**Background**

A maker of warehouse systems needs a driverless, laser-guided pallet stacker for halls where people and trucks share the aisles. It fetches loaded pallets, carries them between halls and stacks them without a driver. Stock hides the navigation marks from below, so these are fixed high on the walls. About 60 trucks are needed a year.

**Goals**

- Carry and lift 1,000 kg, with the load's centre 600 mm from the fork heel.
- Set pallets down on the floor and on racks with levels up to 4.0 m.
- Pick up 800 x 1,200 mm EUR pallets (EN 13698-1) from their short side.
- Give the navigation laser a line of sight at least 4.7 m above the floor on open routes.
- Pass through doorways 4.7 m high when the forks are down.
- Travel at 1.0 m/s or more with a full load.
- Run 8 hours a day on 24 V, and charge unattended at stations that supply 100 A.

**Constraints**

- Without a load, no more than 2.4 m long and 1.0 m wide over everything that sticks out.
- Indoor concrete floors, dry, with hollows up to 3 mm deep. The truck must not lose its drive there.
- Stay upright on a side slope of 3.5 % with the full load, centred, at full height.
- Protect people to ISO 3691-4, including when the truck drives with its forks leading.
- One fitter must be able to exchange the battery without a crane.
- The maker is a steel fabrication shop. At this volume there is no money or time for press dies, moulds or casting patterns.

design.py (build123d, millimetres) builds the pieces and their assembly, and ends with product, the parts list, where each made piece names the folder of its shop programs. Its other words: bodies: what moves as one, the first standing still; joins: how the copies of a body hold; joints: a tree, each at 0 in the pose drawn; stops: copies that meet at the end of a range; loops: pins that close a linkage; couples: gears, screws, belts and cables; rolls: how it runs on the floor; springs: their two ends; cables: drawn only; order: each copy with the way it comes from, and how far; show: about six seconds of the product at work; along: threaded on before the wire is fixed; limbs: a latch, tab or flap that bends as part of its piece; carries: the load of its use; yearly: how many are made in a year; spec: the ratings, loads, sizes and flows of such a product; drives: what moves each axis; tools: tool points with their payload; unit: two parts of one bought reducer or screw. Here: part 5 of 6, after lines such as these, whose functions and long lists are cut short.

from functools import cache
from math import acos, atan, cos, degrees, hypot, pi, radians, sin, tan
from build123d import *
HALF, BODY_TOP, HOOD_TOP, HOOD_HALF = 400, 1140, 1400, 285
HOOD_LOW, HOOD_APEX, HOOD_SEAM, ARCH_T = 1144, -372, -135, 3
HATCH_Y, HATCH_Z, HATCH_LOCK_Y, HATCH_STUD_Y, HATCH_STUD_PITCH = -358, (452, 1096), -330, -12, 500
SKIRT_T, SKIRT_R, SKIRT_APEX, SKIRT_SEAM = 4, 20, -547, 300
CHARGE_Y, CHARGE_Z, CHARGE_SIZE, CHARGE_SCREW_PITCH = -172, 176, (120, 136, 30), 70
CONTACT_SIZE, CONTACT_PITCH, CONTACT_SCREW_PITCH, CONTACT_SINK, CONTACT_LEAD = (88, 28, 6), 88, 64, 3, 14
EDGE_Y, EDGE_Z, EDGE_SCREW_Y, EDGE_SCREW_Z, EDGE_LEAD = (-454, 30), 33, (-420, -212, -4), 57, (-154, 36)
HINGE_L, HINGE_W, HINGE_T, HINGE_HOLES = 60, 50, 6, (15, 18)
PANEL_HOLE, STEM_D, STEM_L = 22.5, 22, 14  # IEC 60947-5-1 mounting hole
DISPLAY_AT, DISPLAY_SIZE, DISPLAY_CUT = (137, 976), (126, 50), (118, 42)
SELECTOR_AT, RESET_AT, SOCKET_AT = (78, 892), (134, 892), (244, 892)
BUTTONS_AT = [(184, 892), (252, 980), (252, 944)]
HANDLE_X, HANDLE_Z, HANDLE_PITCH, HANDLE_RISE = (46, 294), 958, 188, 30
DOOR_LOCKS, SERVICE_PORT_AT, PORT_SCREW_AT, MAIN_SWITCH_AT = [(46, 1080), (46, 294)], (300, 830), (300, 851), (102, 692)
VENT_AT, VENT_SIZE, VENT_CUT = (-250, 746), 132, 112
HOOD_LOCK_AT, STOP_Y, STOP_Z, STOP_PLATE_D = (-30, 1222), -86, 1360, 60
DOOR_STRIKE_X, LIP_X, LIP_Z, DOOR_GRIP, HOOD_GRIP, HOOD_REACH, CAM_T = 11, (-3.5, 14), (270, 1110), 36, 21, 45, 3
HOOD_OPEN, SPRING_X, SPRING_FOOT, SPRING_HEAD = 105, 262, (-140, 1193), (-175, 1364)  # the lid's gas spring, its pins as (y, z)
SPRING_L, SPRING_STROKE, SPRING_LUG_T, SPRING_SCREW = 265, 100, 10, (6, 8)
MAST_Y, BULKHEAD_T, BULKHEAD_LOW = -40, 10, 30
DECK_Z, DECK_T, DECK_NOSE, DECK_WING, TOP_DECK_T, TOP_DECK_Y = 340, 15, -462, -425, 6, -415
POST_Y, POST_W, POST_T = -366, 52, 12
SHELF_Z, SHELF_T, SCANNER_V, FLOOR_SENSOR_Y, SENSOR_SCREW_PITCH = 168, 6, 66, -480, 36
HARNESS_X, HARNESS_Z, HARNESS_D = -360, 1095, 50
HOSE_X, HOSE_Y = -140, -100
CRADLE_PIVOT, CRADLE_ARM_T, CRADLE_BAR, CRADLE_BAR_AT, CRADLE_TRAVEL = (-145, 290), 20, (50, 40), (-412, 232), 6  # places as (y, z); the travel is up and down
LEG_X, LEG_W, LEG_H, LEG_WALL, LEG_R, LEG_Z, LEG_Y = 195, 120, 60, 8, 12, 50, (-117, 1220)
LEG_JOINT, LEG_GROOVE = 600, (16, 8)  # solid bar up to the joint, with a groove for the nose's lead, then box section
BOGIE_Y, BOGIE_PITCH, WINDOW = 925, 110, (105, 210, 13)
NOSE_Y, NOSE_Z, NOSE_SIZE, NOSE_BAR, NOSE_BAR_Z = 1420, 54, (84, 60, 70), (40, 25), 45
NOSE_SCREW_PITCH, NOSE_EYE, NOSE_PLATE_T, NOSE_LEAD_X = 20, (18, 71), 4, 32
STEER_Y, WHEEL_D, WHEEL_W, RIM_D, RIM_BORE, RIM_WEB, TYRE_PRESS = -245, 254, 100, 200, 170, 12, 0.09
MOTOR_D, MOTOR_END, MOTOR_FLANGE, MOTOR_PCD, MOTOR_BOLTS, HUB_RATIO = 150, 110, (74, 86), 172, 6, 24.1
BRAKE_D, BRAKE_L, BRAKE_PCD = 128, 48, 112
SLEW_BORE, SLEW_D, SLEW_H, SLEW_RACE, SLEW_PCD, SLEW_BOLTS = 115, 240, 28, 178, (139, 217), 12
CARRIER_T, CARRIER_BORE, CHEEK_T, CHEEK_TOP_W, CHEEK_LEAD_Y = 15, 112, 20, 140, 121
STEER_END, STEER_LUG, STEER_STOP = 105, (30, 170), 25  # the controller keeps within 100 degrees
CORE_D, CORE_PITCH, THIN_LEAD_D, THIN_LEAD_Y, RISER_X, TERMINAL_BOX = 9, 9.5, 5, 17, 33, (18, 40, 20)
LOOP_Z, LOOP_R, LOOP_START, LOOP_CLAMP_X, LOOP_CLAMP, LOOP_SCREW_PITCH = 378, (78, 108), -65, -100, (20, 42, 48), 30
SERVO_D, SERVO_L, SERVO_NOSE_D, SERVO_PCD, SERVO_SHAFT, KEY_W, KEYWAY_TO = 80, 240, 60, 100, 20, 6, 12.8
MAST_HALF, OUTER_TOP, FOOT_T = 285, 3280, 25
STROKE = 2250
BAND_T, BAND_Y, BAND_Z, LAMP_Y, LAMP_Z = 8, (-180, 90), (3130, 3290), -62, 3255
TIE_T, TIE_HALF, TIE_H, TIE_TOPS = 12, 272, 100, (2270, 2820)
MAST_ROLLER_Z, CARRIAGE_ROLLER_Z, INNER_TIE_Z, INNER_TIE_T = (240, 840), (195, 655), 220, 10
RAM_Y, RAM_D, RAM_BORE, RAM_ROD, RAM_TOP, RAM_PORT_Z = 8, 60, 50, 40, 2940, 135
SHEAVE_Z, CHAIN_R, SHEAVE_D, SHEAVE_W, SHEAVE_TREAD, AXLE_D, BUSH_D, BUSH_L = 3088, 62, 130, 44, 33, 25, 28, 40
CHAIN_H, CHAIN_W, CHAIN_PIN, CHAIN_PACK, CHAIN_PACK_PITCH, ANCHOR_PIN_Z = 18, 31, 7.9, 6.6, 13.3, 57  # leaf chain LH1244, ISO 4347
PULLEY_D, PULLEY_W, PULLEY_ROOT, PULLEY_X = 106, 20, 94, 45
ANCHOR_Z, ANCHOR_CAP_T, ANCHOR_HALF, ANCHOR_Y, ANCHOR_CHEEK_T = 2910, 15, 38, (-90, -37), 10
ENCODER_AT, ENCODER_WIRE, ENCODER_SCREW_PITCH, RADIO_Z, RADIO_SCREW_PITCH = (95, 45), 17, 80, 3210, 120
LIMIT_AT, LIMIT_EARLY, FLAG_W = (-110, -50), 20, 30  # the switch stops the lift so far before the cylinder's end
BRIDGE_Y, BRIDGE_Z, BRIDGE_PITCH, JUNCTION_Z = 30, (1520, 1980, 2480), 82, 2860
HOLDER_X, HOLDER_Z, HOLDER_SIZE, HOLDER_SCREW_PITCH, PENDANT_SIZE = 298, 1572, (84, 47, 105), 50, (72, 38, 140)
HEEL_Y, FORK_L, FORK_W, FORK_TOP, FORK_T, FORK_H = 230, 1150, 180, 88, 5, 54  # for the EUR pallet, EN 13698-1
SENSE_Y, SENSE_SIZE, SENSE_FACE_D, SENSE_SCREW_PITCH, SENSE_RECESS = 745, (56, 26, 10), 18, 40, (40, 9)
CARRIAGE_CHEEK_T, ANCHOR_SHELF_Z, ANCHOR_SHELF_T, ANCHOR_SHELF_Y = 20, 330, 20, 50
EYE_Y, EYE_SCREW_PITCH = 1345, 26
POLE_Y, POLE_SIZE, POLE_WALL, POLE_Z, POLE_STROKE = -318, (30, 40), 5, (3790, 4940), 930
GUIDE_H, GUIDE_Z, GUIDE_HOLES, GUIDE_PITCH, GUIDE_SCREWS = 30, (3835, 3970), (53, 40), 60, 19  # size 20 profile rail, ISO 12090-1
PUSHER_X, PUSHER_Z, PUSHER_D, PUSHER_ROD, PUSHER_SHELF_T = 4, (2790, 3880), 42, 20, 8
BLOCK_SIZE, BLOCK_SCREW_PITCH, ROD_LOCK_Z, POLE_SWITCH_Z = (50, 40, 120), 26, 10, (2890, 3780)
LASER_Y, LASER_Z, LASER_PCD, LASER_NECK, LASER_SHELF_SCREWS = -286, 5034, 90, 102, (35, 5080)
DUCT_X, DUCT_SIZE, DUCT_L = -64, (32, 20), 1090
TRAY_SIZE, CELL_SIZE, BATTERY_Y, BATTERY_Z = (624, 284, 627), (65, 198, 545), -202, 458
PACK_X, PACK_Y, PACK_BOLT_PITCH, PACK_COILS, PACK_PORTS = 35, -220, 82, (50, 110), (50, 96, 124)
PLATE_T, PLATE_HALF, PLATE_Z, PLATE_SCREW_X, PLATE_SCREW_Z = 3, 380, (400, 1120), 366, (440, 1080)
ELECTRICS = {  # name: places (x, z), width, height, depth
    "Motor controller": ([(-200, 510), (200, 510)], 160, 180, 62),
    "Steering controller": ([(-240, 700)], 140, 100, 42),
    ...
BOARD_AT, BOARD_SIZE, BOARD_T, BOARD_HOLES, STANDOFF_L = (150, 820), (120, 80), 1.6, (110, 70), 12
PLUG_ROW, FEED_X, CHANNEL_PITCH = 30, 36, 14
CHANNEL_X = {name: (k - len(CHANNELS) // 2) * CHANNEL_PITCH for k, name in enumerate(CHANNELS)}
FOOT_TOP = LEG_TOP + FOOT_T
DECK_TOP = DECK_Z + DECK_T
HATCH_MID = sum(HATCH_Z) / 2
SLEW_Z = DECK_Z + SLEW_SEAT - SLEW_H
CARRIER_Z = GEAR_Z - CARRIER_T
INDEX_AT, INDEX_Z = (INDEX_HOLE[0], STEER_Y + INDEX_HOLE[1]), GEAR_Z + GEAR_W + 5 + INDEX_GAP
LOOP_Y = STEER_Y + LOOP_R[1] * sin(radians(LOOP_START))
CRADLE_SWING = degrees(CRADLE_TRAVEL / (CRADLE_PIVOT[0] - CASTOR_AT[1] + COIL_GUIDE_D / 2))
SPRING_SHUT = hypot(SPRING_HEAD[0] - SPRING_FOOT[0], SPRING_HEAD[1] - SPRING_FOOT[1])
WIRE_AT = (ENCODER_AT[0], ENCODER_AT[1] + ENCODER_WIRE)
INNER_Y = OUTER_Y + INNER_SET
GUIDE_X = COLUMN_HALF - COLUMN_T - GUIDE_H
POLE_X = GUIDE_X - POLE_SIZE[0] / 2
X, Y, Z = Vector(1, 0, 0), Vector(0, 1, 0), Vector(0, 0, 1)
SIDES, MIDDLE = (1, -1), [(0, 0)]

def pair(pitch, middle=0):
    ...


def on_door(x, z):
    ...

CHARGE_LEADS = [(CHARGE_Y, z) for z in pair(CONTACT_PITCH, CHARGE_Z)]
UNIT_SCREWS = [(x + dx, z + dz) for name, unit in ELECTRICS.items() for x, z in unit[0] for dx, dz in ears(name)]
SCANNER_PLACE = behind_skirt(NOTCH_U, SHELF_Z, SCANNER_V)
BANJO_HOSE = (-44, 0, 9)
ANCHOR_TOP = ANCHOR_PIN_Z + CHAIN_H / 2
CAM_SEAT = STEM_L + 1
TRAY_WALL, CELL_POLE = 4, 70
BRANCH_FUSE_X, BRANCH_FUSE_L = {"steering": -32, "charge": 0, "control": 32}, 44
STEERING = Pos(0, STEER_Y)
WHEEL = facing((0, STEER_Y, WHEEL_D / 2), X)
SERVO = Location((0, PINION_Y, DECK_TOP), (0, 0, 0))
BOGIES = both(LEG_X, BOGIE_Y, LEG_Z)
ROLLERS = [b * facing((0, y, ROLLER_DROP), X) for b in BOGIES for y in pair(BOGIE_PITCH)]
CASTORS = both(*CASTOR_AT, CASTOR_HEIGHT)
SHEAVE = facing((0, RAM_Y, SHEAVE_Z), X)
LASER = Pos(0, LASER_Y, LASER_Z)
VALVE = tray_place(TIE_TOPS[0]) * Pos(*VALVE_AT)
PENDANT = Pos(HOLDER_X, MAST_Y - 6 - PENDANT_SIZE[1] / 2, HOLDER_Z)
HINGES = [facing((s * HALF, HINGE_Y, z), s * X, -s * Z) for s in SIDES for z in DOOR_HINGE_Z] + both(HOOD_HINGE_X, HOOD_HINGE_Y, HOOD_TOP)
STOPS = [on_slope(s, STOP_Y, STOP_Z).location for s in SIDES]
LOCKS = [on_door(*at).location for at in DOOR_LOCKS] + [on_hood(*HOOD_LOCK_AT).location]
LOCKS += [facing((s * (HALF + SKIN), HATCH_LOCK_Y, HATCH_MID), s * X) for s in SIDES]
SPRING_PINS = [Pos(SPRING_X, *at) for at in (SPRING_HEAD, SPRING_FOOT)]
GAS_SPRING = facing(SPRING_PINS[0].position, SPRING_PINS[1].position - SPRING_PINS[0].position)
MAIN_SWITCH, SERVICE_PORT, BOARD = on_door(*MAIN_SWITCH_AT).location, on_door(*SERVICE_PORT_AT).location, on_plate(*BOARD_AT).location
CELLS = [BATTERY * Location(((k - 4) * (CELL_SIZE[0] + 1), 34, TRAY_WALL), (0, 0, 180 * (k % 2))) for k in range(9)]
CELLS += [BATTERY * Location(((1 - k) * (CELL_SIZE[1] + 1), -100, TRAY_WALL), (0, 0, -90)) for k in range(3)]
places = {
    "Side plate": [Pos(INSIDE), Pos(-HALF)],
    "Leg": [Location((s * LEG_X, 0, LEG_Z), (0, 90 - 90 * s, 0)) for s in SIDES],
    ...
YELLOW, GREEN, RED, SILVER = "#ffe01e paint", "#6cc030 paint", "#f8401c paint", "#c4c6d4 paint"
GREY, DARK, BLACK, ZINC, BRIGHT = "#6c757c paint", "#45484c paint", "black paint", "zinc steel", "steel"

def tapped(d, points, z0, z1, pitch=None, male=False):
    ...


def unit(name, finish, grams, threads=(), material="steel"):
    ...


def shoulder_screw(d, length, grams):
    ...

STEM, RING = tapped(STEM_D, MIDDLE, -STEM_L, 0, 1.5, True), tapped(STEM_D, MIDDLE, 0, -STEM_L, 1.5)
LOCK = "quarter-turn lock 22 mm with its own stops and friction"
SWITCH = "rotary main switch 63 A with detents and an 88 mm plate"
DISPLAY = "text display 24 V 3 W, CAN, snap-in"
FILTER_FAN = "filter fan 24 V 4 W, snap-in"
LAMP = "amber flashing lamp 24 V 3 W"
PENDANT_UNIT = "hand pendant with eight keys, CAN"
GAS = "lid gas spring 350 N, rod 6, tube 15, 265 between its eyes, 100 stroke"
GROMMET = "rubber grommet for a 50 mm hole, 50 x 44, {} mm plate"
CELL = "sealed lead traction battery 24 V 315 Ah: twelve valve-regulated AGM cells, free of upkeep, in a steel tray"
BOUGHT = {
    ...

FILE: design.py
    "Contact block": unit("fixing ring with contact block for 22 mm devices, 24 V 3 A", "grey plastic", 32, RING, "PA6"),
    "Lock": unit(LOCK, "chrome", 22, STEM, "zinc"),
    "Lock spindle": unit(LOCK, "chrome", 16, tapped(5, MIDDLE, -CAM_SEAT - CAM_T, 12 - CAM_SEAT - CAM_T), "zinc"),
    "Lock nut": unit("lock's nut M22 x 1.5", ZINC, 17, tapped(STEM_D, MIDDLE, 0, 7, 1.5)),
    "Door cam": unit("cranked lock cam, 38 long", ZINC, 30),
    "Hood cam": unit("cranked lock cam, 45 long", ZINC, 30),
    "Hatch cam": unit("cranked lock cam, 27 long", ZINC, 17),
    "Switch plate": unit(SWITCH, "#e0e4ea plastic", 50, STEM, "PA6"),
    "Switch knob": unit(SWITCH, "black plastic", 70, material="PA6"),
    "Switch body": unit(SWITCH, "grey plastic", 420, RING, "PA6"),
    "Display frame": unit(DISPLAY, "#484a58 plastic", 25, material="PC"),
    "Display": unit(DISPLAY, "white plastic", 110, material="PC"),
    "Grille": unit(FILTER_FAN, "#e4e6e8 plastic", 90, material="ABS"),
    "Fan": unit(FILTER_FAN, "black plastic", 160, material="PA6"),
    "Handle": unit("bow handle 10 mm, 188 between holes, M5", "stainless steel", 140, tapped(5, [(0, y) for y in pair(HANDLE_PITCH)], 0, 12), "stainless steel 304"),
    "Lamp base": unit(LAMP, "black plastic", 45, tapped(STEM_D, MIDDLE, -STEM_L - 6, 0, 1.5, True), "PC"),
    "Lamp lens": unit(LAMP, "#ffb040 plastic", 30, material="PC"),
    "Lamp nut": unit("ring nut M22 x 1.5", "black plastic", 4, tapped(STEM_D, MIDDLE, 0, 7, 1.5), "PA6"),
    "Pendant": unit(PENDANT_UNIT, "#d0ccc8 plastic", 380, material="ABS"),
    "Pendant key": unit(PENDANT_UNIT, "black plastic", 2, material="ABS"),
    "Battery tray": unit(CELL, GREY, 40000),
    "Roller track": unit("roller track 600 x 36 x 28, twelve steel rollers on needles, 60 kg each", ZINC, 2000),
    "Cell": unit(CELL, "#8a8478 plastic", 17500, material="PP"),
    "Motor controller": unit("motor controller 24 V 250 A, CAN, with precharge, safe torque off and an output for a valve", "black plastic", 1700, material="aluminium"),
    "Steering controller": unit("servo controller 24 V 80 A, CAN, with precharge and safe torque off", "black plastic", 700, material="aluminium"),
    "Contactor": unit("gas-tight contactor 24 V 400 A with a mirror contact", "black plastic", 600, material="PA6"),
    "Main fuse": unit("fuse 350 A in its holder", "#b03020 plastic", 180, material="PA6"),
    "Branch fuses": unit("three-way fuse holder with MIDI fuses of 60 A, 125 A and 15 A", "black plastic", 220, material="PA6"),
    "Battery socket": unit("keyed battery connector 350 A, plug and socket", "grey plastic", 450, material="PA6"),
    "Converter": unit("DC converter 18-32 V to 24 V, 240 W, fused", "aluminium", 550, material="aluminium"),
    "Safety controller": unit("two-channel safety controller 24 V 5 W with encoder inputs and a brake output", "yellow plastic", 450, material="PC"),
    "Vehicle computer": unit("vehicle computer 24 V 15 W, CAN and Ethernet", "aluminium", 1200, material="aluminium"),
    "Horn": unit("horn 24 V 3 W", "black plastic", 90, material="ABS"),
    "Sleeve": unit("flanged steel sleeve 6.4 x 9 x 22", ZINC, 6),
    "Rubbing sleeve": unit("flanged steel sleeve 6.4 x 9 x 5", ZINC, 2),
    "Thrust shim": unit("shim ring 13 x 19 x 2, steel, DIN 988", BRIGHT, 2.4),
    "Spring tube": unit(GAS, BLACK, 70),
    "Spring rod": unit(GAS, "chrome", 35),
    "Spring screw": shoulder_screw(*SPRING_SCREW, 6),
    "Cable clamp": unit("cable clamp for 8 mm, aluminium, one screw M6", "aluminium", 35, material="aluminium"),
    "Duct bush": unit("ribbed cable grommet for a 32 x 20 tube, 10 mm hole", "black plastic", 5, material="HDPE"),
    "Wall grommet": unit(GROMMET.format(BULKHEAD_T), "black rubber", 12, material="rubber EPDM"),
    "Deck grommet": unit(GROMMET.format(DECK_T), "black rubber", 13, material="rubber EPDM"),
    "Entry grommet": unit("slit rubber cable grommet for a 100 hole, five leads", "black rubber", 110, material="rubber EPDM"),
    "Loop clamp": unit("split cable clamp for five leads, two screws M6", "black plastic", 32, material="PA6"),
    "Hose bridge": unit("hose and cable bridge 58 x 24", "black plastic", 20, material="PA6"),
    "Junction box": unit("junction box 24 V with eight M12 sockets", "black plastic", 190, material="PA6"),
    "Lead grommet": unit("cable grommet for a 14 hole, bore 11", "black rubber", 2, material="rubber EPDM"),
    "Skirt washer": unit("large or penny washer ISO7093 M10, 30 x 2.5, zinc steel", YELLOW, 12),
}


def copies(*names, only=None):
    """The names of all copies of these pieces, or of those with the numbers given."""
    return [f"{name}-{k}" for name in names for k in only or range(1, len(places.get(name, MIDDLE)) + 1)]


def joined(how, name, *others):
    return [[name, other, how] for other in others]


def xyz(place):
    return list(place.position)


def hinge(name, on_body, place, axis=X, **more):
    return {"name": name, "type": "hinge", "on": on_body, "moves": name, "at": xyz(place), "axis": list(axis), **more}


def slide(name, on_body, at, travel):
    return {"name": name, "type": "slide", "on": on_body, "moves": name, "at": at, "axis": list(Z), "range": travel}


def put(names, way=None, travel=150):
    return {"put": names if isinstance(names, list) else [names], **({"from": list(way), "travel": travel} if way else {})}


def along(names, *moves):
    return {"put": names if isinstance(names, list) else [names], "path": [list(m) for m in moves]}


def group(name, steps):
    return {"group": name, "steps": steps}


def axial(name, only=None, travel=60, way=1):
    """Copies that go in along their own axis: one step for those that point the same way."""
    steps = {}
    for copy in copies(name, only=only):
        axis = Plane(places[name][int(copy.rpartition("-")[2]) - 1]).z_dir * way
        steps.setdefault(tuple(round(v, 6) for v in axis), []).append(copy)
    return [put(names, axis, travel) for axis, names in steps.items()]


RIGHT_AND_LEFT = ((1, "Right", X), (2, "Left", -X))
MAST_STUBS, CARRIAGE_STUBS = (1, 2, 3, 4), (5, 6, 7, 8)
ROLLER_SET = ("Stub axle", "Mast roller", "Roller circlip", "Thrust shim", "Thrust plug")
ARCH_NUTS, SHELF_NUTS, PLATE_NUTS = range(13, 17), range(17, 19), range(19, 19 + len(UNIT_SCREWS))
LOCK_JOINTS = {"upper lock": (1, "right door", "Door cam-1"), "lower lock": (2, "right door", "Door cam-2"), "hood lock": (3, "hood", "Hood cam-1")}
UNLOCKED = {"upper lock": 90, "lower lock": 90}


def door_hinges(k):
    return copies("Door leaf", only=(2 * k - 1, 2 * k)) + copies("Door leaf screw", "Clinch nut", only=range(4 * k - 3, 4 * k + 1))


def lock_steps(k, cam):
    out = Plane(LOCKS[k - 1]).z_dir
    return [put(copies("Lock", "Lock spindle", only=[k]), out), put(f"Lock nut-{k}", -out, 30), put(cam, -out, 30), *axial("Cam screw", [k], 40)]


bodies = {
    "frame": ["Bulkhead-1"],
    "steering": copies("Slewing inner ring", "Ring gear", "Carrier plate", "Carrier cheek", "Gear screw", "Index screw", "Traction stator", "Hub ring", "Motor screw", "Brake body", "Brake screw", "Motor encoder", "Entry grommet"),
    "cradle": copies("Cradle arm", "Cradle bar", "Cradle bush", "Castor shelf", "Castor shim", "Castor plate", "Castor screw", "Spring guide", "Castor spring", "Droop screw", "Droop washer"),
    "steering pinion": copies("Steering shaft", "Pinion", "Key", "Pinion washer", "Pinion screw"),
    "traction": copies("Hub carrier", "Wheel rim", "Wheel web", "Drive tyre", "Wheel bolt"),
    "traction rotor": copies("Traction rotor", "Brake disc"),
    "mast": copies("Right inner rail", "Left inner rail", "Head plate", "Inner tie", "Yoke lug", "Yoke base", "Yoke screw", "Lift rod", "Sheave axle", "Axle set screw", "Axle circlip", "Stop screw", "Keeper bolt", "Head plate bolt")
    + copies(*ROLLER_SET, only=MAST_STUBS),
    "sheave": copies("Chain sheave", "Sheave bush"),
    "forks": copies("Apron", "Side bar", "Carriage cheek", "Anchor shelf", "Fork", "Fork rib", "Pallet flap", "Flap screw", "Pallet switch", "Photocell", "Fork screw", "Fork gland")
    + copies(*ROLLER_SET, only=CARRIAGE_STUBS) + ["Chain anchor-2", "Anchor nut-3", "Anchor nut-4"],
    "pole": copies("Pole", "Rod block", "Pole rod", "Guide rail", "Rail screw", "Head bracket", "Head screw", "Head guard", "Guard screw", "Cable duct", "Laser shelf", "Shelf screw", "Laser base", "Laser screw")
    + copies("Laser gland", "Duct bush", "Rod set screw") + copies("Clinch nut", only=SHELF_NUTS),
    "laser": ["Laser head-1"],
    "right door": copies("Right door", "Display panel", "Display frame", "Display", "Selector", "Reset button", "Push button", "Panel socket", "Pendant plug", "Handle", "Handle screw", "Switch plate", "Switch body")
    + copies("Port cap", "Port screw", "Port nut") + copies("Contact block", only=range(1, 8)) + copies("Lock", "Lock nut", only=(1, 2)) + door_hinges(1),
    "left door": copies("Left door", "Door lip", "Grille", "Fan") + door_hinges(2),
    "hood": copies("Hood band", "Hood top", "Spring lug") + copies("Lock", "Lock nut", only=[3]) + door_hinges(3) + ["Spring screw-1"],
    "spring tube": ["Spring tube-1"],
    "spring rod": ["Spring rod-1"],
    **{name: [f"Lock spindle-{k}", f"Cam screw-{k}", cam] for name, (k, _, cam) in LOCK_JOINTS.items()},
    "main switch": ["Switch knob-1"],
}
joints = [
    hinge("steering", "frame", STEERING * Pos(0, 0, SLEW_Z + SLEW_H / 2), Z, range=[-STEER_END, STEER_END]),
    hinge("cradle", "frame", Pos(0, *CRADLE_PIVOT), -X, range=[-CRADLE_SWING, CRADLE_SWING], holds_by="load"),
    hinge("steering pinion", "frame", SERVO, Z),
    hinge("traction", "steering", WHEEL),
    hinge("traction rotor", "steering", WHEEL),
    slide("mast", "frame", [0, RAM_Y, RAM_TOP], [0, STROKE]),
    slide("forks", "mast", [0, INNER_Y, CARRIAGE_ROLLER_Z[0]], [0, STROKE]),
    hinge("sheave", "mast", SHEAVE),
    slide("pole", "frame", [GUIDE_X, POLE_Y, GUIDE_Z[0]], [-POLE_STROKE, 0]),
    hinge("laser", "pole", LASER * Pos(0, 0, LASER_NECK), Z),
    hinge("right door", "frame", HINGES[0] * Pos(0, 0, HINGE_T), Z, range=[0, 150], after=UNLOCKED, holds_by="hand"),
    hinge("left door", "frame", HINGES[2] * Pos(0, 0, HINGE_T), -Z, range=[0, 150], after={**UNLOCKED, "right door": 90}, holds_by="hand"),
    hinge("hood", "frame", HINGES[4] * Pos(0, 0, HINGE_T), -X, range=[0, HOOD_OPEN], after={"hood lock": 90}, holds_by=["Spring rod-1", "Spring tube-1"]),
    hinge("spring tube", "hood", SPRING_PINS[0], range=[0, 120]),
    {**slide("spring rod", "spring tube", xyz(SPRING_PINS[1]), [SPRING_L - SPRING_STROKE - SPRING_SHUT, SPRING_L - SPRING_SHUT]), "axis": list(Plane(GAS_SPRING).z_dir)},
    *[hinge(name, door, LOCKS[k - 1], Plane(LOCKS[k - 1]).z_dir, range=[0, 90], holds_by=[f"Lock spindle-{k}", f"Lock-{k}"]) for name, (k, door, _) in LOCK_JOINTS.items()],
    hinge("main switch", "right door", MAIN_SWITCH, Plane(MAIN_SWITCH).z_dir, range=[0, 90], holds_by=["Switch knob-1", "Switch plate-1"]),
]
wheels = [["traction", "Drive tyre-1"]]
for k, side, _ in RIGHT_AND_LEFT:
    castor, bogie, pulley = (f"{side.lower()} {name}" for name in ("castor", "bogie", "pulley"))
    two, four = (2 * k - 1, 2 * k), range(4 * k - 3, 4 * k + 1)
    bodies[castor], bodies[pulley] = [f"Castor fork-{k}"], [f"Cable pulley-{k}"]
    bodies[bogie] = copies("Rocker", "Roller pin", only=two) + copies("Bearing inner ring", "Roller shim", only=four) + [f"Pivot pin-{k}"] + copies("Cross pin", only=range(6 * k - 5, 6 * k + 1))
    joints += [hinge(castor, "cradle", CASTORS[k - 1], Z), hinge(bogie, "frame", BOGIES[k - 1], range=[-5, 5], after={"mast": 50}, holds_by="load"), hinge(pulley, "mast", places["Cable pulley"][k - 1])]
    for n in two:
        bodies[f"castor wheel {n}"] = [f"Castor wheel-{n}"]
        bodies[f"load roller {n}"] = [f"Load roller-{n}"] + copies("Bearing outer ring", only=(2 * n - 1, 2 * n))
        joints += [hinge(f"castor wheel {n}", castor, places["Castor wheel"][n - 1]), hinge(f"load roller {n}", bogie, ROLLERS[n - 1])]
        wheels += [[f"castor wheel {n}", f"Castor wheel-{n}"], [f"load roller {n}", f"Load roller-{n}"]]

joins = [  # all welds are MIG fillets; the hood's seam is TIG, ground flush
    *joined("weld", "Bulkhead-1", *copies("Side plate", "Leg", "Gusset", "Drive deck", "Top deck", "Hood arch", "Finger guard"), *copies("Battery guide", only=(1, 2))),
    *joined("weld", "Battery guide-3", *copies("Post")),
    *joined("weld", "Cradle bar-1", *copies("Cradle arm")),
    *joined("weld", "Front beam-1", *copies("Side plate", "Sensor shelf")),
    *joined("weld", "Top deck-1", *copies("Side plate", "Hood strike", "Upper strike", "Spring post")),
    *joined("weld", "Drive deck-1", *copies("Side plate", "Gusset", "Post", "Lower strike", "Gear guard", "Steering stop")),
    *joined("weld", "Column-1", *copies("Right arm", "Left arm", "Bracket floor", "Cylinder shelf")),
    *joined("weld", "Anchor cap-1", *copies("Anchor cheek")),
    *joined("weld", "Upper tie-1", *copies("Anchor cheek")),
    *joined("weld", "Apron-1", *copies("Side bar", "Carriage cheek", "Anchor shelf", "Fork", "Fork rib")),
    ["Carrier plate-1", "Carrier cheek-1", "weld"], ["Pole-1", "Rod block-1", "weld"], ["Head bracket-1", "Cable duct-1", "weld"], ["Hood band-1", "Hood top-1", "weld"],
    ["Hood top-1", "Spring lug-1", "weld"], ["Hood arch-1", "Finger guard-1", "weld"], ["Cable duct-1", "Duct bush-1", "press"], ["Ring gear-1", "Entry grommet-1", "press"],
    ["Left door-1", "Door lip-1", "weld"], ["Wheel rim-1", "Wheel web-1", "weld"], ["Wheel rim-1", "Drive tyre-1", "press"], ["Chain sheave-1", "Sheave bush-1", "press"],
    *joined("press", "Electrical plate-1", *copies("Standoff"), *copies("Clinch nut", only=PLATE_NUTS)),
    *joined("press", "Hood arch-1", *copies("Clinch nut", only=ARCH_NUTS)),
    *joined("press", "Laser shelf-1", *copies("Clinch nut", only=SHELF_NUTS)),
    *joined("press", "Right door-1", *copies("Clinch nut", only=range(1, 5))),
    *joined("press", "Left door-1", *copies("Clinch nut", only=range(5, 9))),
    *joined("press", "Hood top-1", *copies("Clinch nut", only=range(9, 13))),
    *[[f"Stub axle-{k}", f"Thrust plug-{k}", "press"] for k in MAST_STUBS + CARRIAGE_STUBS],
    ["Display frame-1", "Right door-1", "snap"], ["Grille-1", "Left door-1", "snap"],
    ["Pendant-1", "Pendant holder-1", "rests"], *joined("rests", "Battery tray-1", *copies("Roller track")),
]
for k, side, _ in RIGHT_AND_LEFT:
    two = (2 * k - 1, 2 * k)
    joins += joined("weld", f"Side plate-{k}", f"Post-{k}", f"Bearer-{k}")
    joins += joined("weld", f"Leg-{k}", f"Gusset-{k}", f"Wheel box-{k}") + joined("press", f"Wheel box-{k}", *copies("Pivot bush", only=two))
    joins += joined("weld", f"Leg cap-{k}", f"Wheel box-{k}", f"Nose bar-{k}")
    joins += joined("weld", f"Castor shelf-{k}", f"Cradle arm-{k}", f"Spring guide-{k}") + joined("press", f"Cradle arm-{k}", f"Cradle bush-{k}")
    joins += joined("weld", f"{side} outer rail-1", *copies("Foot plate", "Lower tie", "Upper tie", "Top band"), *copies("Mast lug", only=two))
    joins += joined("weld", f"{side} inner rail-1", *copies("Head plate", "Inner tie"), *copies("Stub axle", only=two))
    joins += joined("weld", ("Lower tie-1", "Upper tie-1")[k - 1], *copies("Right arm", "Left arm", "Bracket floor", only=[k]))
    joins += joined("weld", f"Bracket floor-{k}", f"Right arm-{k}", f"Left arm-{k}")
    joins += joined("weld", f"Yoke lug-{k}", "Head plate-1", "Yoke base-1")
    joins += joined("weld", f"Carriage cheek-{k}", "Anchor shelf-1", *copies("Stub axle", only=[n + 4 for n in two]))
    joins += joined("weld", f"Fork-{k}", *copies("Fork rib", only=two))
    joins += joined("press", f"Battery hatch-{k}", *copies("Hatch stud", only=two))
    for n in two:
        joins += joined("press", f"Load roller-{n}", *copies("Bearing outer ring", only=(2 * n - 1, 2 * n)))
    for row, axle in enumerate([*copies("Roller pin", only=two), f"Pivot pin-{k}"]):
        for n, rocker in enumerate(copies("Rocker", only=two), 6 * k - 5 + 2 * row):
            joins += joined("press", f"Cross pin-{n}", rocker, axle)


def cable(d, *corners, finish="black rubber", bend=3.3):
    """A cable or hose round its corners, (x, y, z) on the frame or (x, y, z, body), bent to at least so many diameters."""
    points, owners = [Vector(*tuple(c)[:3]) for c in corners], [(*c, "frame")[3] for c in corners]
    ways = [(b - a).normalized() for a, b in zip(points, points[1:])]
    through = [(owners[0], points[0], ways[0])]
    for owner, corner, before, after in zip(owners[1:], points[1:], ways, ways[1:]):
        lead = max(bend * d * tan(radians(before.get_angle(after)) / 2), d)
        through += [(owner, corner - before * lead, before), (owner, corner + after * lead, after)]
    through.append((owners[-1], points[-1], ways[-1]))
    return {"d": d, "finish": finish, "through": [[owner, list(p), list(way)] for owner, p, way in through]}


def over_sheave(d, x, r, start, end, finish="black rubber"):
    """From the outer mast over the inner mast's axle down to the carriage."""
    arc = [["mast", [x, RAM_Y - r * cos(radians(a)), SHEAVE_Z + r * sin(radians(a))], [0, sin(radians(a)), cos(radians(a))]] for a in range(0, 181, 45)]
    return {"d": d, "finish": finish, "through": [["frame", [x, RAM_Y - r, start], [0, 0, 1]], *arc, ["forks", list(end), [0, 0, -1]]]}


def coiled(d, r, turns, path, before, after):
    """A spiral lead along a path, between two straight ends."""
    spine, count, coils = Edge.make_spline([Vector(p) for p in path]), 4 * turns, []
    for k in range(1, count):
        ahead = spine.tangent_at(k / count)
        out = (X - ahead * ahead.X).normalized().rotate(Axis((0, 0, 0), ahead), 90 * k)
        coils.append(["frame", list(spine.position_at(k / count) + out * r), list((ahead.cross(out) + ahead * (spine.length / turns / (2 * pi * r))).normalized())])
    return {"d": d, "finish": "black rubber", "through": cable(d, *before)["through"] + coils + cable(d, *after, bend=20)["through"]}


def terminal(name, dx, dz, lift=0, k=0):
    """A point on the front of a unit on the electrical plate."""
    (x, z), depth = ELECTRICS[name][0][k], ELECTRICS[name][3]
    return Vector(x + dx, POST_Y - PLATE_T - depth - lift, z + dz)


def behind(at, depth, dx=0, dz=0):
    """A point behind a door, which swings with it."""
    return (*on_door(*at).from_local_coords((dx, dz, -depth)), "right door" if at[0] > 0 else "left door")

def off_door(side, z):
    """A loop from a door past its hinges to the electrical plate."""
    return behind((side * 335, z), 22), behind((side * 372, z - 60), 25), (side * 378, -384, z - 130), (side * 378, -384, z - 200), (side * 350, -420, z - 200)


def stud(name, dx, d, k=0):
    """Where a lug of a lead d thick lies on a power stud."""
    return terminal(name, dx, {"Motor controller": 45, "Steering controller": 16, "Contactor": 8}[name], d / 2, k)


def plug_in(d, target, *corners):
    """A signal cable that enters its plug from the front."""
    return cable(d, *corners, target - Y * (4 * d), target, finish=SIGNAL)


def to_safety(d, x, *corners):
    """A lead from under the battery, up in front of the electrical plate to the safety controller."""
    return cable(d, *corners, (x, FRONT_WAY, UNDER_BATTERY), (x, -462, 800), SAFETY(x + 100, -26) - Y * d / 2, finish=SIGNAL)


def from_wheel(dy, *below):
    """The corners of a wheel drive's lead, from the motor up through the ring gear and round the loop to its clamp."""
    turn = [(LOOP_R[0] + (LOOP_R[1] - LOOP_R[0]) * k / 8, radians(LOOP_START - 45 * k)) for k in range(9)]
    steered = [(x, STEER_Y + dy, z, "steering") for x, z in (*below, (RISER_X, LOOP_Z + dy))]
    return steered + [(r * cos(a), STEER_Y + r * sin(a), LOOP_Z + dy) for r, a in turn]


def across_cheek(dy, *outside):
    """The same for a thin lead, which passes the carrier's cheek."""
    hole, over_tyre = WHEEL_D / 2 + CHEEK_LEAD_Y, CARRIER_Z - 15
    return from_wheel(dy, *outside, (CHEEK_OUT, hole), (MOTOR_FLANGE[0], hole), (MOTOR_FLANGE[0] - 12, over_tyre), (RISER_X, over_tyre))


def from_nose(s):
    """The corners of a bumper's lead: along the nose bar, over the rocker, through the leg's groove, where it is potted, and up through the deck."""
    wall = LEG_W / 2 - LEG_GROOVE[0] + 4
    in_leg = [(NOSE_LEAD_X, NOSE_Y, LEG_Z), (NOSE_BAR[0] / 2 + 2, NOSE_Y - 40, LEG_Z), (NOSE_BAR[0] / 2 + 2, LEG_Y[1] + 50, LEG_Z), (NOSE_LEAD_X, LEG_Y[1] + 20, LEG_Z), (NOSE_LEAD_X, LEG_Y[1] - 20, LEG_Z),
              *[(wall, BOGIE_Y + y, z) for y, z in ((115, 66), (60, 75), (-60, 75), (-115, 66), (-250, LEG_Z))], (wall, LEG_Y[0] - 30, LEG_Z)]
    return [(s * (LEG_X + x), y, z) for x, y, z in in_leg] + [(s * 332, CHARGE_Y + 16, z) for z in (LEG_Z, UNDER_BATTERY)]


PLUS, SIGNAL, POWER, HOSE = "red rubber", "grey rubber", "#e07818 rubber", "#1c1c1c rubber"
MAIN_D = 15  # 70 mm2
POLE_Z_TOP = BATTERY_Z + TRAY_WALL + CELL_SIZE[2] + 20 + MAIN_D / 2
CELL_POLES = [[(cell * Pos(0, s * CELL_POLE)).position for s in SIDES] for cell in CELLS]
pole_top = lambda k, end: Vector(CELL_POLES[k][end].X, CELL_POLES[k][end].Y, POLE_Z_TOP)
UNDER_DECK, OVER_DECK, UNDER_BATTERY, FRONT_WAY = BODY_TOP - 32, BODY_TOP + 14, DECK_TOP + 30, -476
CORE_X, CHEEK_OUT, ENCODER_X = MOTOR_FLANGE[0] - TERMINAL_BOX[0] / 2, MOTOR_FLANGE[1] + CHEEK_T + 18, MOTOR_END + BRAKE_L + 10
CHANNEL = LEG_X - FORK_W / 2 + 1.5 * FORK_T  # between a fork's inner side and its rib
SOCKET = lambda dx, dz: terminal("Battery socket", dx, dz, MAIN_D / 2)
COMPUTER = [terminal("Vehicle computer", x, -24) for x in range(-75, 76, 30)]
SAFETY = lambda dx, dz: terminal("Safety controller", dx, dz)
BOARD_PLUG = lambda dx, row: (BOARD * Pos(dx, row * PLUG_ROW, STANDOFF_L + 6)).position
OUTPUT = {name: BOARD_PLUG(x, -1) for name, x in CHANNEL_X.items()}
SWITCH_STUDS = [behind(MAIN_SWITCH_AT, 38, x, -47) for x in pair(40)]
FUSE_IN, FUSE_OUT = ({name: terminal("Branch fuses", x, dz, 4) for name, x in BRANCH_FUSE_X.items()} for dz in pair(BRANCH_FUSE_L))
PORTS = [(p * Pos(0, 0, 24)).position for p in places["Hose fitting"]]
BANJOS = [(p * Pos(*BANJO_HOSE)).position for p in places["Banjo fitting"]]
RAIL_SIDE = -MAST_HALF - 8
BRANCH = lambda dz, out=0: (RAIL_SIDE - out, BRIDGE_Y - BRIDGE_PITCH / 2 + 7, JUNCTION_Z + dz)

# Supply: twelve cells in series give 24 V, 315 Ah, through the 350 A socket and the 350 A main fuse.
#   Drive rail, 24 V, 315 A rated and 480 A peak, 70 mm2, behind the 400 A contactors 3 and 1 in series: traction controller (motor 125 A, 250 A peak,
#     three 25 mm2 cores; its encoder), pump controller (motor 150 A, two 35 mm2 cores; lift valve), and through a 60 A fuse and 10 mm2 the
#     steering controller (motor 40 A, 80 A peak, three 10 mm2 cores; its encoder).
#   Charging rail, 24 V 100 A, through a 125 A fuse and contactor 2, 25 mm2: the two copper contacts, which are dead until it closes.
#   Control rail, 24 V 10 A, through a 15 A fuse, the main switch and the converter: vehicle computer, safety controller, output board,
#     scanners, radio and display.
# Safety controller, to ISO 3691-4: its inputs are both stop buttons, both edges, both nose bumpers, the safety scanner, selector and reset, the height
#   encoder, and the mirror contacts of contactors 1 and 3. A lead to each of the three controllers takes out their key supply, which precharges them,
#   and two channels of torque off, and brings back both channels of the traction and steering encoders. It feeds the brake (24 V 2 A) and the
#   output board's valve rail itself. So a stop takes the torque off, opens two contactors, drops the brake and shuts the valves, and a welded
#   contact bars the restart. It switches the scanner's fields by speed and steering angle, and trips above 0.3 m/s whenever the truck runs
#   forks first or the forks are above 500.
# Vehicle computer: CAN to the three controllers, safety controller, display and pendant; Ethernet to laser, radio and service port; inputs from the
#   steering index, mast limit, pole end and pallet switches, floor sensor and buttons.
# Output board: lowering valve, pole valves, contactor 2, lamps, horn and fan.
# Oil: the pump feeds the lift cylinder through the lift and check valves, and the lowering valve lets it back to the tank. With the lift
#   valve shut, the same pump feeds the pole's valve block. Lifting 1,000 kg takes 130 bar and 7 l/min; both cylinders draw 4.7 l in all.
cables = [
    over_sheave(CHAIN_H, 0, CHAIN_R, ANCHOR_Z + ANCHOR_CAP_T + ANCHOR_TOP, (0, RAM_Y + CHAIN_R, ANCHOR_SHELF_Z + ANCHOR_SHELF_T + ANCHOR_TOP), "blackened steel"),  # leaf chain LH1244
    {"d": 1, "finish": "stainless steel", "through": [["frame", [*WIRE_AT, FOOT_TOP + 90], [0, 0, 1]], ["forks", [*WIRE_AT, ANCHOR_SHELF_Z], [0, 0, 1]]]},  # draw wire
    # Battery and drive rail
    *[cable(MAIN_D, pole_top(k, 1), pole_top(k + 1, 0)) for k in range(len(CELLS) - 1)],
    cable(MAIN_D, pole_top(-1, 1), (-200, -290, POLE_Z_TOP + 25), (-15, -270, UNDER_DECK), SOCKET(-20, UNDER_DECK - 990), SOCKET(-20, 25), finish=PLUS),
    cable(MAIN_D, pole_top(0, 0), (-200, -132, POLE_Z_TOP + 25), (25, -200, UNDER_DECK), SOCKET(20, UNDER_DECK - 990), SOCKET(20, 25)),
    cable(MAIN_D, SOCKET(-20, -25), SOCKET(-20, -190), terminal("Main fuse", 0, 30, MAIN_D / 2), finish=PLUS),
    cable(MAIN_D, terminal("Main fuse", 0, -30, MAIN_D / 2), (-36, -428.5, 680), stud("Contactor", -16, MAIN_D, 2), finish=PLUS),
    cable(MAIN_D, stud("Contactor", 16, MAIN_D, 2), stud("Contactor", -16, MAIN_D), finish=PLUS),
    cable(MAIN_D, stud("Contactor", 16, MAIN_D), stud("Contactor", 16, MAIN_D) - Z * 40, stud("Motor controller", 56, MAIN_D, 1) + Z * 30, stud("Motor controller", 56, MAIN_D, 1), finish=PLUS),
    cable(MAIN_D, stud("Motor controller", 56, MAIN_D, 1), (256, -445, 480), (60, -480, 480), (-144, -445, 480), stud("Motor controller", 56, MAIN_D), finish=PLUS),
    cable(MAIN_D, SOCKET(20, -25), (62, -400, 780), (62, -395, 625), (228, -438.5, 625), stud("Motor controller", 28, MAIN_D, 1)),
    cable(MAIN_D, stud("Motor controller", 28, MAIN_D, 1), (228, -460, 490), (60, -478, 455), (-172, -460, 455), stud("Motor controller", 28, MAIN_D)),
    cable(7, stud("Contactor", 16, 7) - Y * 10, (241, -434, 758), (103, -408, 758), FUSE_IN["steering"], finish=PLUS),
    cable(7, FUSE_OUT["steering"], (103, -430, 642), (-192, -436, 642), stud("Steering controller", 48, 7), finish=PLUS),
    cable(7, stud("Motor controller", 28, 7), stud("Motor controller", 28, 7) + Z * 50, stud("Steering controller", 24, 7) - Y * 12 - Z * 50, stud("Steering controller", 24, 7)),
    # Traction: three phases, brake and encoder. The terminal box and the entry grommet hold them 10 off the tyre. From the grommet to the clamp they
    # lie free for 750, sleeved together in a spiral that winds and unwinds with the steering.
    *[cable(CORE_D, *from_wheel(dy, (CORE_X, (WHEEL_D + MOTOR_D) / 2 + TERMINAL_BOX[2]), (CORE_X, CARRIER_Z - 19), (RISER_X, CARRIER_Z + 1)), (dx - 200, LOOP_Y, LOOP_Z + dy), (dx - 200, -446, LOOP_Z + dy), (dx - 200, -446, 500),
            stud("Motor controller", dx, CORE_D), finish=POWER) for dx, dy in ((-56, CORE_PITCH), (-28, 0), (0, -CORE_PITCH))],
    to_safety(THIN_LEAD_D, -136, *across_cheek(-THIN_LEAD_Y, (CHEEK_OUT, (WHEEL_D + BRAKE_D) / 2 - 2)), (-136, LOOP_Y, LOOP_Z - THIN_LEAD_Y), (-136, DECK_WING, LOOP_Z - THIN_LEAD_Y)),
    cable(THIN_LEAD_D, *across_cheek(THIN_LEAD_Y, (ENCODER_X, WHEEL_D / 2 + 14), (ENCODER_X, 195), (CHEEK_OUT, 195)), (-180, LOOP_Y, LOOP_Z + THIN_LEAD_Y), (-180, -452, LOOP_Z + THIN_LEAD_Y), (-180, -452, 465),
          terminal("Motor controller", 20, -45), finish=SIGNAL),
    # Steering motor with its encoder, pump motor, charging contacts
    *[cable(7, stud("Steering controller", dx, 7), (dx - 240, -420, 765 - dx / 3), (-130 - dx / 3, -424, 765 - dx / 3), (-130 - dx / 3, -452, 650 - dx / 3), (x, -455, 625 - dx / 3), (x, -455, DECK_TOP + SERVO_L - 50), finish=POWER)
      for dx, x in ((0, -14), (-24, -6), (-48, 2))],
    plug_in(5, terminal("Steering controller", -15, -16), (10, -455, DECK_TOP + SERVO_L - 50), (10, -455, 635), (-255, -440, 655)),
    *[cable(11, stud("Motor controller", dx, 11, 1), (200 + dx, -436.5, 605), (x, -420, 650), (x, -428, OVER_DECK + 30), (x + 90, -360, 1215), (x + 90, -345, 1303.5), (235, y, 1303.5), finish=POWER) for dx, x, y in ((-56, 55, PACK_Y + 20), (-28, 68, PACK_Y - 20))],
    *[cable(11, (HALF + SKIRT_T + CHARGE_SIZE[2] - CONTACT_SINK, CHARGE_Y, z), (x, CHARGE_Y, z), (x, CHARGE_Y, UNDER_BATTERY), (x - 25, -400 - x / 10, UNDER_BATTERY), *end, finish=f)
      for (_, z), x, end, f in zip(CHARGE_LEADS, (348, 332), (((321, -430, 650), stud("Contactor", 16, 11, 1)), ((300, -450, 555), stud("Motor controller", 28, 11, 1) - Y * 13)), (PLUS, "black rubber"))],
    cable(11, stud("Contactor", -16, 11, 2) - Y * 15, (40, -441, 745), (100, -420, 745), FUSE_IN["charge"] - Y * 1.5, finish=PLUS),
    cable(11, FUSE_OUT["charge"] - Y * 1.5, (135, -412, 634), (289, -430, 634), stud("Contactor", -16, 11, 1), finish=PLUS),
    # Control rail, bus and panel
    cable(6, SWITCH_STUDS[0], behind(MAIN_SWITCH_AT, 38, 20, -80), *off_door(1, 640), (345, -430, 646), (185, -412, 646), FUSE_OUT["control"], finish=PLUS),
    cable(6, stud("Contactor", -16, 6, 2) - Y * 15, (20, -440, 765), (140, -416, 765), FUSE_IN["control"], finish=PLUS),
    cable(6, SWITCH_STUDS[1], behind(MAIN_SWITCH_AT, 38, -20, -95), *off_door(1, 620), (350, -436, 785), (-120, -438, 785), (-246, -420, 785), (-246, -412, 860), finish=PLUS),
    cable(6, stud("Steering controller", 24, 6), (-216, -418, 780), (-258, -412, 820), (-258, -412, 860)),
    cable(6, terminal("Converter", -12, 20, 3), COMPUTER[0] - Y * 3, finish=SIGNAL),
    cable(6, terminal("Converter", 40, 20, 3), (-185, -438, 896), SAFETY(-45, 26) - Y * 3, finish=SIGNAL),
    plug_in(6, BOARD_PLUG(-FEED_X, 1), SAFETY(45, -26) - Y * 3, (-20, -440, 850)),
    plug_in(6, BOARD_PLUG(FEED_X, 1), terminal("Converter", 48, -20, 3), (-190, -432, 825), (130, -432, 825)),
    cable(5, SAFETY(30, -26) - Y * 3, (-70, -446, 800), (225, -446, 800), terminal("Contactor", 0, -12, -11), finish=SIGNAL),
    cable(5, SAFETY(38, -26) - Y * 3, (-62, -440, 790), (10, -430, 790), terminal("Contactor", 0, 25, -20, 2) - Y * 8, finish=SIGNAL),
    cable(6, SAFETY(-48, -26) - Y * 3, (-148, -446, 800), (-160, -446, 684), terminal("Steering controller", 18, -16, 3), finish=SIGNAL),
    cable(6, SAFETY(-42, -26) - Y * 3, (-142, -452, 800), (-155, -452, 600), (-160, -448, 500), terminal("Motor controller", 10, -38, 3), finish=SIGNAL),
    cable(6, SAFETY(22, -26) - Y * 3, (-78, -470, 790), (100, -470, 600), (140, -450, 500), terminal("Motor controller", -20, -45, 3, 1), finish=SIGNAL),
    cable(5, SAFETY(-30, 26) - Y * 2.5, (-130, -440, 940), (-185, -424, 965), COMPUTER[3] - Y * 2.5, finish=SIGNAL),
    cable(5, COMPUTER[1] - Y * 3, (-245, -424, 950), (-335, -424, 930), (-335, -420, 684), terminal("Steering controller", -22, -16, 2.5), finish=SIGNAL),
    cable(5, terminal("Steering controller", -5, -16, 2.5), (-300, -440, 630), (-300, -440, 465), terminal("Motor controller", -20, -45, 2.5), finish=SIGNAL),
    cable(5, terminal("Motor controller", 0, -45, 2.5), (-200, -465, 425), (200, -465, 425), terminal("Motor controller", 0, -45, 2.5, 1), finish=SIGNAL),
    plug_in(7, BOARD_PLUG(0, 1), COMPUTER[5] - Y * 3.5, (-125, -445, 950), (150, -412, 935)),
    cable(6, behind(DISPLAY_AT, 23), behind((200, 1020), 23), *off_door(1, 1020), (345, -415, 1065), (-90, -425, 1065), terminal("Vehicle computer", 30, 20, 3), finish=SIGNAL),
    *[cable(5, behind(a, 40.5), behind(b, 40.5), finish=SIGNAL) for a, b in zip([SELECTOR_AT, RESET_AT, BUTTONS_AT[0], SOCKET_AT, BUTTONS_AT[2], SOCKET_AT], [RESET_AT, BUTTONS_AT[0], SOCKET_AT, BUTTONS_AT[2], BUTTONS_AT[1], SERVICE_PORT_AT])],
    cable(7, behind(BUTTONS_AT[1], 41.5), behind((280, 980), 41.5), *off_door(1, 975), (330, -412, 896), (200, -412, 896), (0, -438, 896), SAFETY(45, 26) - Y * 3.5, finish=SIGNAL),
    cable(7, behind(SOCKET_AT, 41.5), behind((285, 930), 41.5), *off_door(1, 945), (338, -412, 1045), (-90, -432, 1052), terminal("Vehicle computer", 40, 14, 3.5), finish=SIGNAL, bend=3),
    plug_in(4, OUTPUT["horn"], terminal("Horn", -28, 0, -22), (235, -402, 960), (235, -402, 790)),
    plug_in(4, OUTPUT["charge"], terminal("Contactor", 0, 25, -20, 1), (305, -401, 755), (150, -401, 755)),
    plug_in(4, OUTPUT["fan"], behind(VENT_AT, 25, -54, 45), *off_door(-1, 790), (-345, -426, 798), (-150, -452, 798), (164, -440, 790)),
    plug_in(5, OUTPUT["lower"], (PACK_X + 18, PACK_Y - 100, BODY_TOP + PACK_COILS[0]), (85, PACK_Y - 100, BODY_TOP + 50), (85, -428, BODY_TOP + 50), (80, -428, 790)),
    cable(5, terminal("Motor controller", 20, -45, 2.5, 1), (95, -436, 465), (95, -428, OVER_DECK + 25), (95, -360, 1205), (95, PACK_Y - 100, BODY_TOP + PACK_COILS[1]), (PACK_X + 18, PACK_Y - 100, BODY_TOP + PACK_COILS[1]), finish=SIGNAL),
    *[plug_in(4, OUTPUT[name], terminal("Vehicle computer", 20, 20, 6), (OUTPUT[name].X, -410, 1045 + k), (OUTPUT[name].X, -408, 830)) for k, name in enumerate(("pole up", "pole down", "lamps"))],  # into the mast harness
    # Stop buttons, edges and floor-level sensors
    *[cable(5, (stop * Pos(0, 0, -ARCH_T - 34)).position, (s * 245, STOP_Y, 1330), (s * 322, -140, OVER_DECK), (s * 322, -365, OVER_DECK), (x, -365, OVER_DECK), (x, -428, OVER_DECK), (x, -438, 940), SAFETY(x + 100, 26) - Y * 2.5, finish=SIGNAL)
      for stop, s, x in zip(STOPS, SIDES, (-82, -140))],
    *[to_safety(4, x, (s * HALF, *EDGE_LEAD), (s * 350, *EDGE_LEAD), (s * 340, CHARGE_Y + 18, 300), (s * 340, CHARGE_Y + 18, UNDER_BATTERY), (s * 305, -200, UNDER_BATTERY), (s * 305, FRONT_WAY, UNDER_BATTERY)) for s, x in zip(SIDES, (-86, -108))],
    *[to_safety(4, x, *from_nose(s), (s * 298, -200, UNDER_BATTERY), (s * 298, FRONT_WAY, UNDER_BATTERY)) for s, x in zip(SIDES, (-92, -114))],
    to_safety(5, -128, (ENCODER_AT[0] + 15, ENCODER_AT[1] - 28, RAM_PORT_Z), (-HOSE_X, -10, RAM_PORT_Z), (-HOSE_X, HOSE_Y - 15, RAM_PORT_Z), (-HOSE_X, HOSE_Y - 15, UNDER_BATTERY), (-HOSE_X, FRONT_WAY, UNDER_BATTERY)),
    to_safety(7, -121, (SCANNER_PLACE * Pos(51, 0, -40)).position, (SCANNER_PLACE * Pos(80, 0, -40)).position, (190, FRONT_WAY, UNDER_BATTERY)),
    *[cable(5, *start, (x, -410, UNDER_BATTERY + 10), (x, -410, 930), (x, -428, 965), COMPUTER[2] - Y * 2.5, finish=SIGNAL) for x, start in (
        (-350, ((-28, FLOOR_SENSOR_Y, SHELF_Z - 30), (-75, FLOOR_SENSOR_Y, SHELF_Z - 30), (-75, FLOOR_SENSOR_Y, UNDER_BATTERY - 12))),
        (-356, ((*INDEX_AT, INDEX_Z + 60), (*INDEX_AT, UNDER_BATTERY + 16), (-290, -300, UNDER_BATTERY), (-290, -410, UNDER_BATTERY))))],
    # Hoses: to the lift cylinder, to the valve block, and from there to the pole cylinder
    cable(15, (PACK_X, PACK_Y + 85, BODY_TOP + PACK_PORTS[0]), (PACK_X, -78, BODY_TOP + 50), (-280, -78, BODY_TOP + 50), (-358, -150, BODY_TOP + 50), (HARNESS_X - 5, CHARGE_Y, 900), (HARNESS_X - 5, CHARGE_Y, UNDER_BATTERY + 4),
          (HOSE_X - 5, HOSE_Y - 15, UNDER_BATTERY + 4), (HOSE_X, HOSE_Y - 15, RAM_PORT_Z), (HOSE_X, RAM_Y, RAM_PORT_Z), (-RAM_D / 2 - 26, RAM_Y, RAM_PORT_Z), finish=HOSE, bend=3.7),
    *[cable(11, (PACK_X, PACK_Y + 85, z), (PACK_X, -96, z), (x + 20, -96, z), (x, -120, BODY_TOP + 50), (x, -120, HARNESS_Z + 7), (x, y, HARNESS_Z + 7), (x, y, 1300), (RAIL_SIDE, y, 1450), (RAIL_SIDE, y, 2040 + y),
            (RAIL_SIDE, -62, 2060 + y), (-150, -110, 2010 + y), (port.X, port.Y, 1985 + y / 2), port, finish=HOSE) for z, x, y, port in ((BODY_TOP + PACK_PORTS[1], -344, 12, PORTS[1]), (BODY_TOP + PACK_PORTS[2], -357, 24, PORTS[3]))],
    *[cable(11, port, (port.X, port.Y, 2005), *way, banjo, finish=HOSE, bend=6) for port, banjo, way in (
        (PORTS[0], BANJOS[0], [(BANJOS[0].X, BANJOS[0].Y, 2005)]), (PORTS[2], BANJOS[1], [(-60, -278, 2005), (-60, -278, 3000), BANJOS[1] - Z * 300]))],
    cable(12, terminal("Vehicle computer", 20, 20, 6), (-40, -425, UNDER_DECK), (-40, -250, UNDER_DECK), (-342, -120, UNDER_DECK - 10), (-342, -70, HARNESS_Z - 8), (-342, 40, HARNESS_Z - 8), (-342, 40, 1300), (RAIL_SIDE, 40, 1450), (RAIL_SIDE, 40, JUNCTION_Z - 45)),
    cable(7, COMPUTER[4] - Y * 3.5, (-28, -438, 1001), (-28, -438, UNDER_DECK), (-28, -230, UNDER_DECK + 14), (-355, -135, UNDER_DECK), (-355, -70, HARNESS_Z - 8), (-355, 54, HARNESS_Z - 8), (-355, 54, 1300), (RAIL_SIDE - 12, 54, 1450),
          (RAIL_SIDE - 12, 54, 2040), (RAIL_SIDE - 12, -62, 2060), (DUCT_X, POLE_Y, 2020), (DUCT_X, POLE_Y, PUSHER_Z[0]), (DUCT_X, POLE_Y, POLE_Z[1] - DUCT_L + 20, "pole"), (DUCT_X, POLE_Y, POLE_Z[1] + 52, "pole"), (0, LASER_Y, POLE_Z[1] + 52, "pole"), (0, LASER_Y, LASER_Z, "pole")),
    cable(5, (RAIL_SIDE, 28, JUNCTION_Z - 45), (RAIL_SIDE, 28, 2130), (RAIL_SIDE, -70, 2130), (-125, -100, 2130), (VALVE * Pos(-94, 0, -22)).position),
    cable(5, BRANCH(-40, 6), (RAIL_SIDE - 6, -150, JUNCTION_Z - 20), (LIMIT_AT[0], -150, JUNCTION_Z - 20), (LIMIT_AT[0], -150, TIE_TOPS[1] + LIMIT_AT[1]), (LIMIT_AT[0], MAST_Y - 57, TIE_TOPS[1] + LIMIT_AT[1])),
    *[cable(5, BRANCH(-30, out), (RAIL_SIDE - out, -75, JUNCTION_Z - 30), (POLE_X, -205, JUNCTION_Z - 30), (POLE_X, -205, z), (POLE_X, POLE_Y + 82, z)) for z, out in zip(POLE_SWITCH_Z, (0, 12))],
    cable(6, BRANCH(20), (RAIL_SIDE, -80, JUNCTION_Z + 20), (-250, -80, BAND_Z[0]), (-250, -155, RADIO_Z), (-50, -155, RADIO_Z)),
    *[cable(4, BRANCH(34, out), (RAIL_SIDE - out, -70, JUNCTION_Z + 34), (-265, -70, BAND_Z[0]), (-200, -100 - out, LAMP_Z + 20), (s * 235, LAMP_Y, LAMP_Z), (s * (MAST_HALF + BAND_T - STEM_L - 6), LAMP_Y, LAMP_Z)) for s, out in zip(SIDES, (0, 12))],
    # Fork sensors; their leads are potted between each fork's side and its rib, where the leg cannot reach them
    *[cable(8, BRANCH(-17, out), (RAIL_SIDE - out, -100 - out, JUNCTION_Z - 17), (s * PULLEY_X, -100 - out, JUNCTION_Z - 17), (s * PULLEY_X, RAM_Y - PULLEY_ROOT / 2 - 4, JUNCTION_Z - 17), (s * PULLEY_X, RAM_Y - PULLEY_ROOT / 2 - 4, ANCHOR_Z)) for s, out in zip(SIDES, (12, 0))],
    *[over_sheave(8, s * PULLEY_X, PULLEY_ROOT / 2 + 4, ANCHOR_Z, (s * PULLEY_X, ANCHOR_SHELF_Y + 18, ANCHOR_SHELF_Z - 20), "#4a4a4c rubber") for s in SIDES],
    *[cable(3, *[(s * x, y, z, "forks") for x, y, z in ((PULLEY_X, ANCHOR_SHELF_Y + 18, ANCHOR_SHELF_Z - 20), (PULLEY_X, ANCHOR_SHELF_Y + 18, 270), (CHANNEL, 120, 200), (CHANNEL, 170, 150), (CHANNEL, 170, z), *[(*p, z) for p in end])], finish=SIGNAL)
      for s in SIDES for z, end in ((78, ((CHANNEL, SENSE_Y), (LEG_X - SENSE_SIZE[0] / 2, SENSE_Y))), (73, ((CHANNEL, 1268), (LEG_X, 1300), (LEG_X, EYE_Y - 11))))],
    # The pendant's spiral lead
    coiled(4, 12.5, 46, [(345, -66, 1480), (368, -66, 1340), (392, -74, 1220), (418, -116, 1134), (424, -202, 1049)],
           [(PENDANT * Pos(0, -6, -26)).position, (HOLDER_X, -71, 1520), (345, -66, 1484)], [(424, -206, 1046), (424, -330, 970), (440, -600, 905), behind(SOCKET_AT, -152), behind(SOCKET_AT, -64)]),
]


def rollers(numbers):
    return [step for name in ROLLER_SET[1:] for step in axial(name, numbers)]


def bogie_steps(k):
    steps = []
    for n in (2 * k - 1, 2 * k):
        inside = [put(f"Load roller-{n}")]
        inside += [put(copies("Bearing inner ring", "Bearing outer ring", only=[m]), way, 40) for m, way in ((2 * n - 1, -X), (2 * n, X))]
        inside += [put(f"Roller pin-{n}", X, 120), put(f"Roller shim-{2 * n - 1}", -X, 40), put(f"Roller shim-{2 * n}", X, 40)]
        steps.append(group(f"roller {n}", inside))
    return steps + [put(f"Rocker-{2 * k}"), put([f"@roller {2 * k - 1}"], X, 60), put([f"@roller {2 * k}"], X, 60), put(f"Rocker-{2 * k - 1}", X, 60), *axial("Cross pin", range(6 * k - 5, 6 * k - 1))]


def hatch_steps(k, way):
    studs = (2 * k - 1, 2 * k)
    return [
        group(f"hatch {k}", [put(f"Battery hatch-{k}"), *axial("Hatch stud", studs, way=-1), *lock_steps(k + 3, f"Hatch cam-{k}")]),
        {**along(f"@hatch {k}", 14 * Y, 80 * way), "turn": {"at": [HALF * way.X, HATCH_Y, HATCH_MID], "axis": list(-way.X * Z), "angle": 3}},
        *axial("Hatch nut", studs, 30),
    ]


RIGHT_OUT, LEFT_OUT, SLOPE_UP = on_door(1, 0).z_dir, on_door(-1, 0).z_dir, Plane(VALVE).z_dir
order = [
    # The chassis is welded and painted.
    put("Bulkhead-1"), put(copies("Leg"), -Z), *[put(copies(name), Y) for name in ("Wheel box", "Leg cap", "Nose bar")],
    put(copies("Gusset"), Z, 1400), put("Drive deck-1", Z, 1100), put(copies("Battery guide", only=(1, 2)), -Y), put("Side plate-1", X), put("Side plate-2", -X),
    put(copies("Bearer"), Z, 1000), put(copies("Post"), -Y), put("Battery guide-3", Y, 100), put("Gear guard-1", -Y), put(copies("Steering stop"), -Z, 350), put("Front beam-1", -Y), put("Sensor shelf-1", -Z, 200), put("Top deck-1", Z, 300), put(copies("Hood strike", "Spring post"), Z), put(copies("Upper strike", "Lower strike"), -Y),
    put("Finger guard-1", Z, 200), group("arch", [put("Hood arch-1"), *axial("Clinch nut", ARCH_NUTS)]), put("@arch", Z, 300), *axial("Wall grommet", travel=30), *axial("Deck grommet", travel=30),
    # Bogies and noses go into the legs.
    *axial("Pivot bush", travel=30, way=-1),
    *[step for k, _, way in RIGHT_AND_LEFT for step in (group(f"bogie {k}", bogie_steps(k)), put(f"@bogie {k}", Z), put(f"Pivot pin-{k}", way), *axial("Cross pin", (6 * k - 1, 6 * k)))],
    put(copies("Nose plate", "Leg nose"), Y), *axial("Nose screw", travel=90),
    # The outer mast is welded, takes the lift cylinder, and is bolted to the bulkhead.
    group("outer mast", [
        put("Foot plate-1"), put(copies("Right outer rail", "Left outer rail"), Z), put(copies("Mast lug", only=(1, 2)), X), put(copies("Mast lug", only=(3, 4)), -X),
        put(copies("Lower tie", "Upper tie"), -Y), put(copies("Anchor cheek"), -Y), put("Anchor cap-1", Z), put("Top band-1", -Y, 300),
        put(copies("Right arm", "Left arm"), -Y), put(copies("Bracket floor"), -Z, 200),
        group("column", [put("Column-1"), put("Cylinder shelf-1", -Y)]), put("@column", -Y),
        put("Radio-1", Y, 300), *axial("Radio screw"), put(copies("Lift barrel", "Lift rod"), Y), put("Ram screw-1", -Z), put("Height encoder-1", Y), *axial("Encoder screw"),
        group("mast anchor", [put("Chain anchor-1"), put("Anchor nut-1", -Z, 70)]), put("@mast anchor", Z, 450), along("Anchor nut-2", -35 * Z, -60 * Y),
        *axial("Cable clamp"), *axial("Cable clamp screw"),
    ]),
    along("@outer mast", 10 * Z, 1700 * Y), along(copies("Mast bolt", only=(1, 2, 5, 6)), -45 * Y, -250 * Z), *axial("Mast bolt", (3, 4, 7, 8)),
    # The carriage runs into the inner mast, and both are lowered into the outer mast.
    group("inner mast", [
        put("Head plate-1"), put(copies("Yoke lug"), -Z), put("Yoke base-1", -Z), put(copies("Right inner rail", "Left inner rail"), -Z), put("Inner tie-1", -Y),
        *axial("Stub axle", MAST_STUBS), *rollers(MAST_STUBS), *axial("Stop screw", (3, 4)),
        group("carriage", [
            put("Apron-1"), put(copies("Carriage cheek"), -Y), put("Anchor shelf-1", -Y, 300), put(copies("Fork rib"), -Z, 350), put(copies("Fork"), Y, 1200), put("Side bar-1", X), put("Side bar-2", -X),
            *axial("Stub axle", CARRIAGE_STUBS), *rollers(CARRIAGE_STUBS), put(copies("Pallet switch", "Photocell"), -Z), *axial("Fork screw"), put(copies("Pallet flap"), Z), *axial("Flap screw"), *axial("Fork gland"),
            group("fork anchor", [put("Chain anchor-2"), put("Anchor nut-3", -Z, 70)]), put("@fork anchor", Z, 300), put("Anchor nut-4", -Z, 300),
        ]),
        put("@carriage", -Z, 600), *axial("Stop screw", (1, 2)),
    ]),
    put("@inner mast", Z, 3400), along("Yoke screw-1", 60 * Z, 150 * Y),
    group("sheave", [put("Chain sheave-1"), put("Sheave bush-1", X, 60)]), put("@sheave", Y, 200), along("Sheave axle-1", 100 * X, 150 * Y), *axial("Axle set screw"),
    along("Cable pulley-1", 40 * X, 150 * Y), along("Cable pulley-2", -40 * X, 150 * Y), along("Axle circlip-1", 20 * X, 150 * Y), along("Axle circlip-2", -20 * X, 150 * Y),
    *axial("Keeper bolt", travel=160), put("Head plate bolt-1", Z, 200), along("Saddle-1", -100 * Z, -400 * X - 400 * Y), put("U bolt-1", Y), *axial("Clamp nut", travel=30),
    # The steered drive goes in from below, its wheel and motor as one unit.
    put(copies("Slewing outer ring", "Slewing inner ring"), -Z, 350), *axial("Slewing screw"),
    group("gear", [put("Ring gear-1"), put("Index screw-1", Z, 40), put("Entry grommet-1", Z, 40)]), put("@gear", -Z, 350),
    group("carrier", [put("Carrier plate-1"), put("Carrier cheek-1", -Z)]), put("@carrier", -Z, 350), *axial("Gear screw", travel=80),
    group("wheel drive", [
        put(copies("Traction stator", "Traction rotor", "Hub ring", "Hub carrier", "Brake body", "Brake disc", "Motor encoder")), *axial("Brake screw", travel=80),
        group("wheel", [put("Wheel rim-1"), put("Wheel web-1", -X), put("Drive tyre-1", X)]), put("@wheel", -X), *axial("Wheel bolt"),
    ]),
    along("@wheel drive", -96 * X, -25 * Y, -350 * Z), along("Motor screw-2", 34 * X, 43 * Y, -300 * Z), along("Motor screw-3", 34 * X, -43 * Y, -300 * Z),
    along(copies("Motor screw", only=(1, 4, 5, 6)), 34 * X, -300 * Z), *axial("Proximity switch", travel=70), *axial("Switch nut", travel=45),
    put("Loop clamp-1", Z, 60), *axial("Loop screw", travel=80),
    group("battery floor", [put("Battery floor-1"), put(copies("Roller track"), Z), *axial("Track screw")]), along("@battery floor", 10 * Z, -350 * Y),
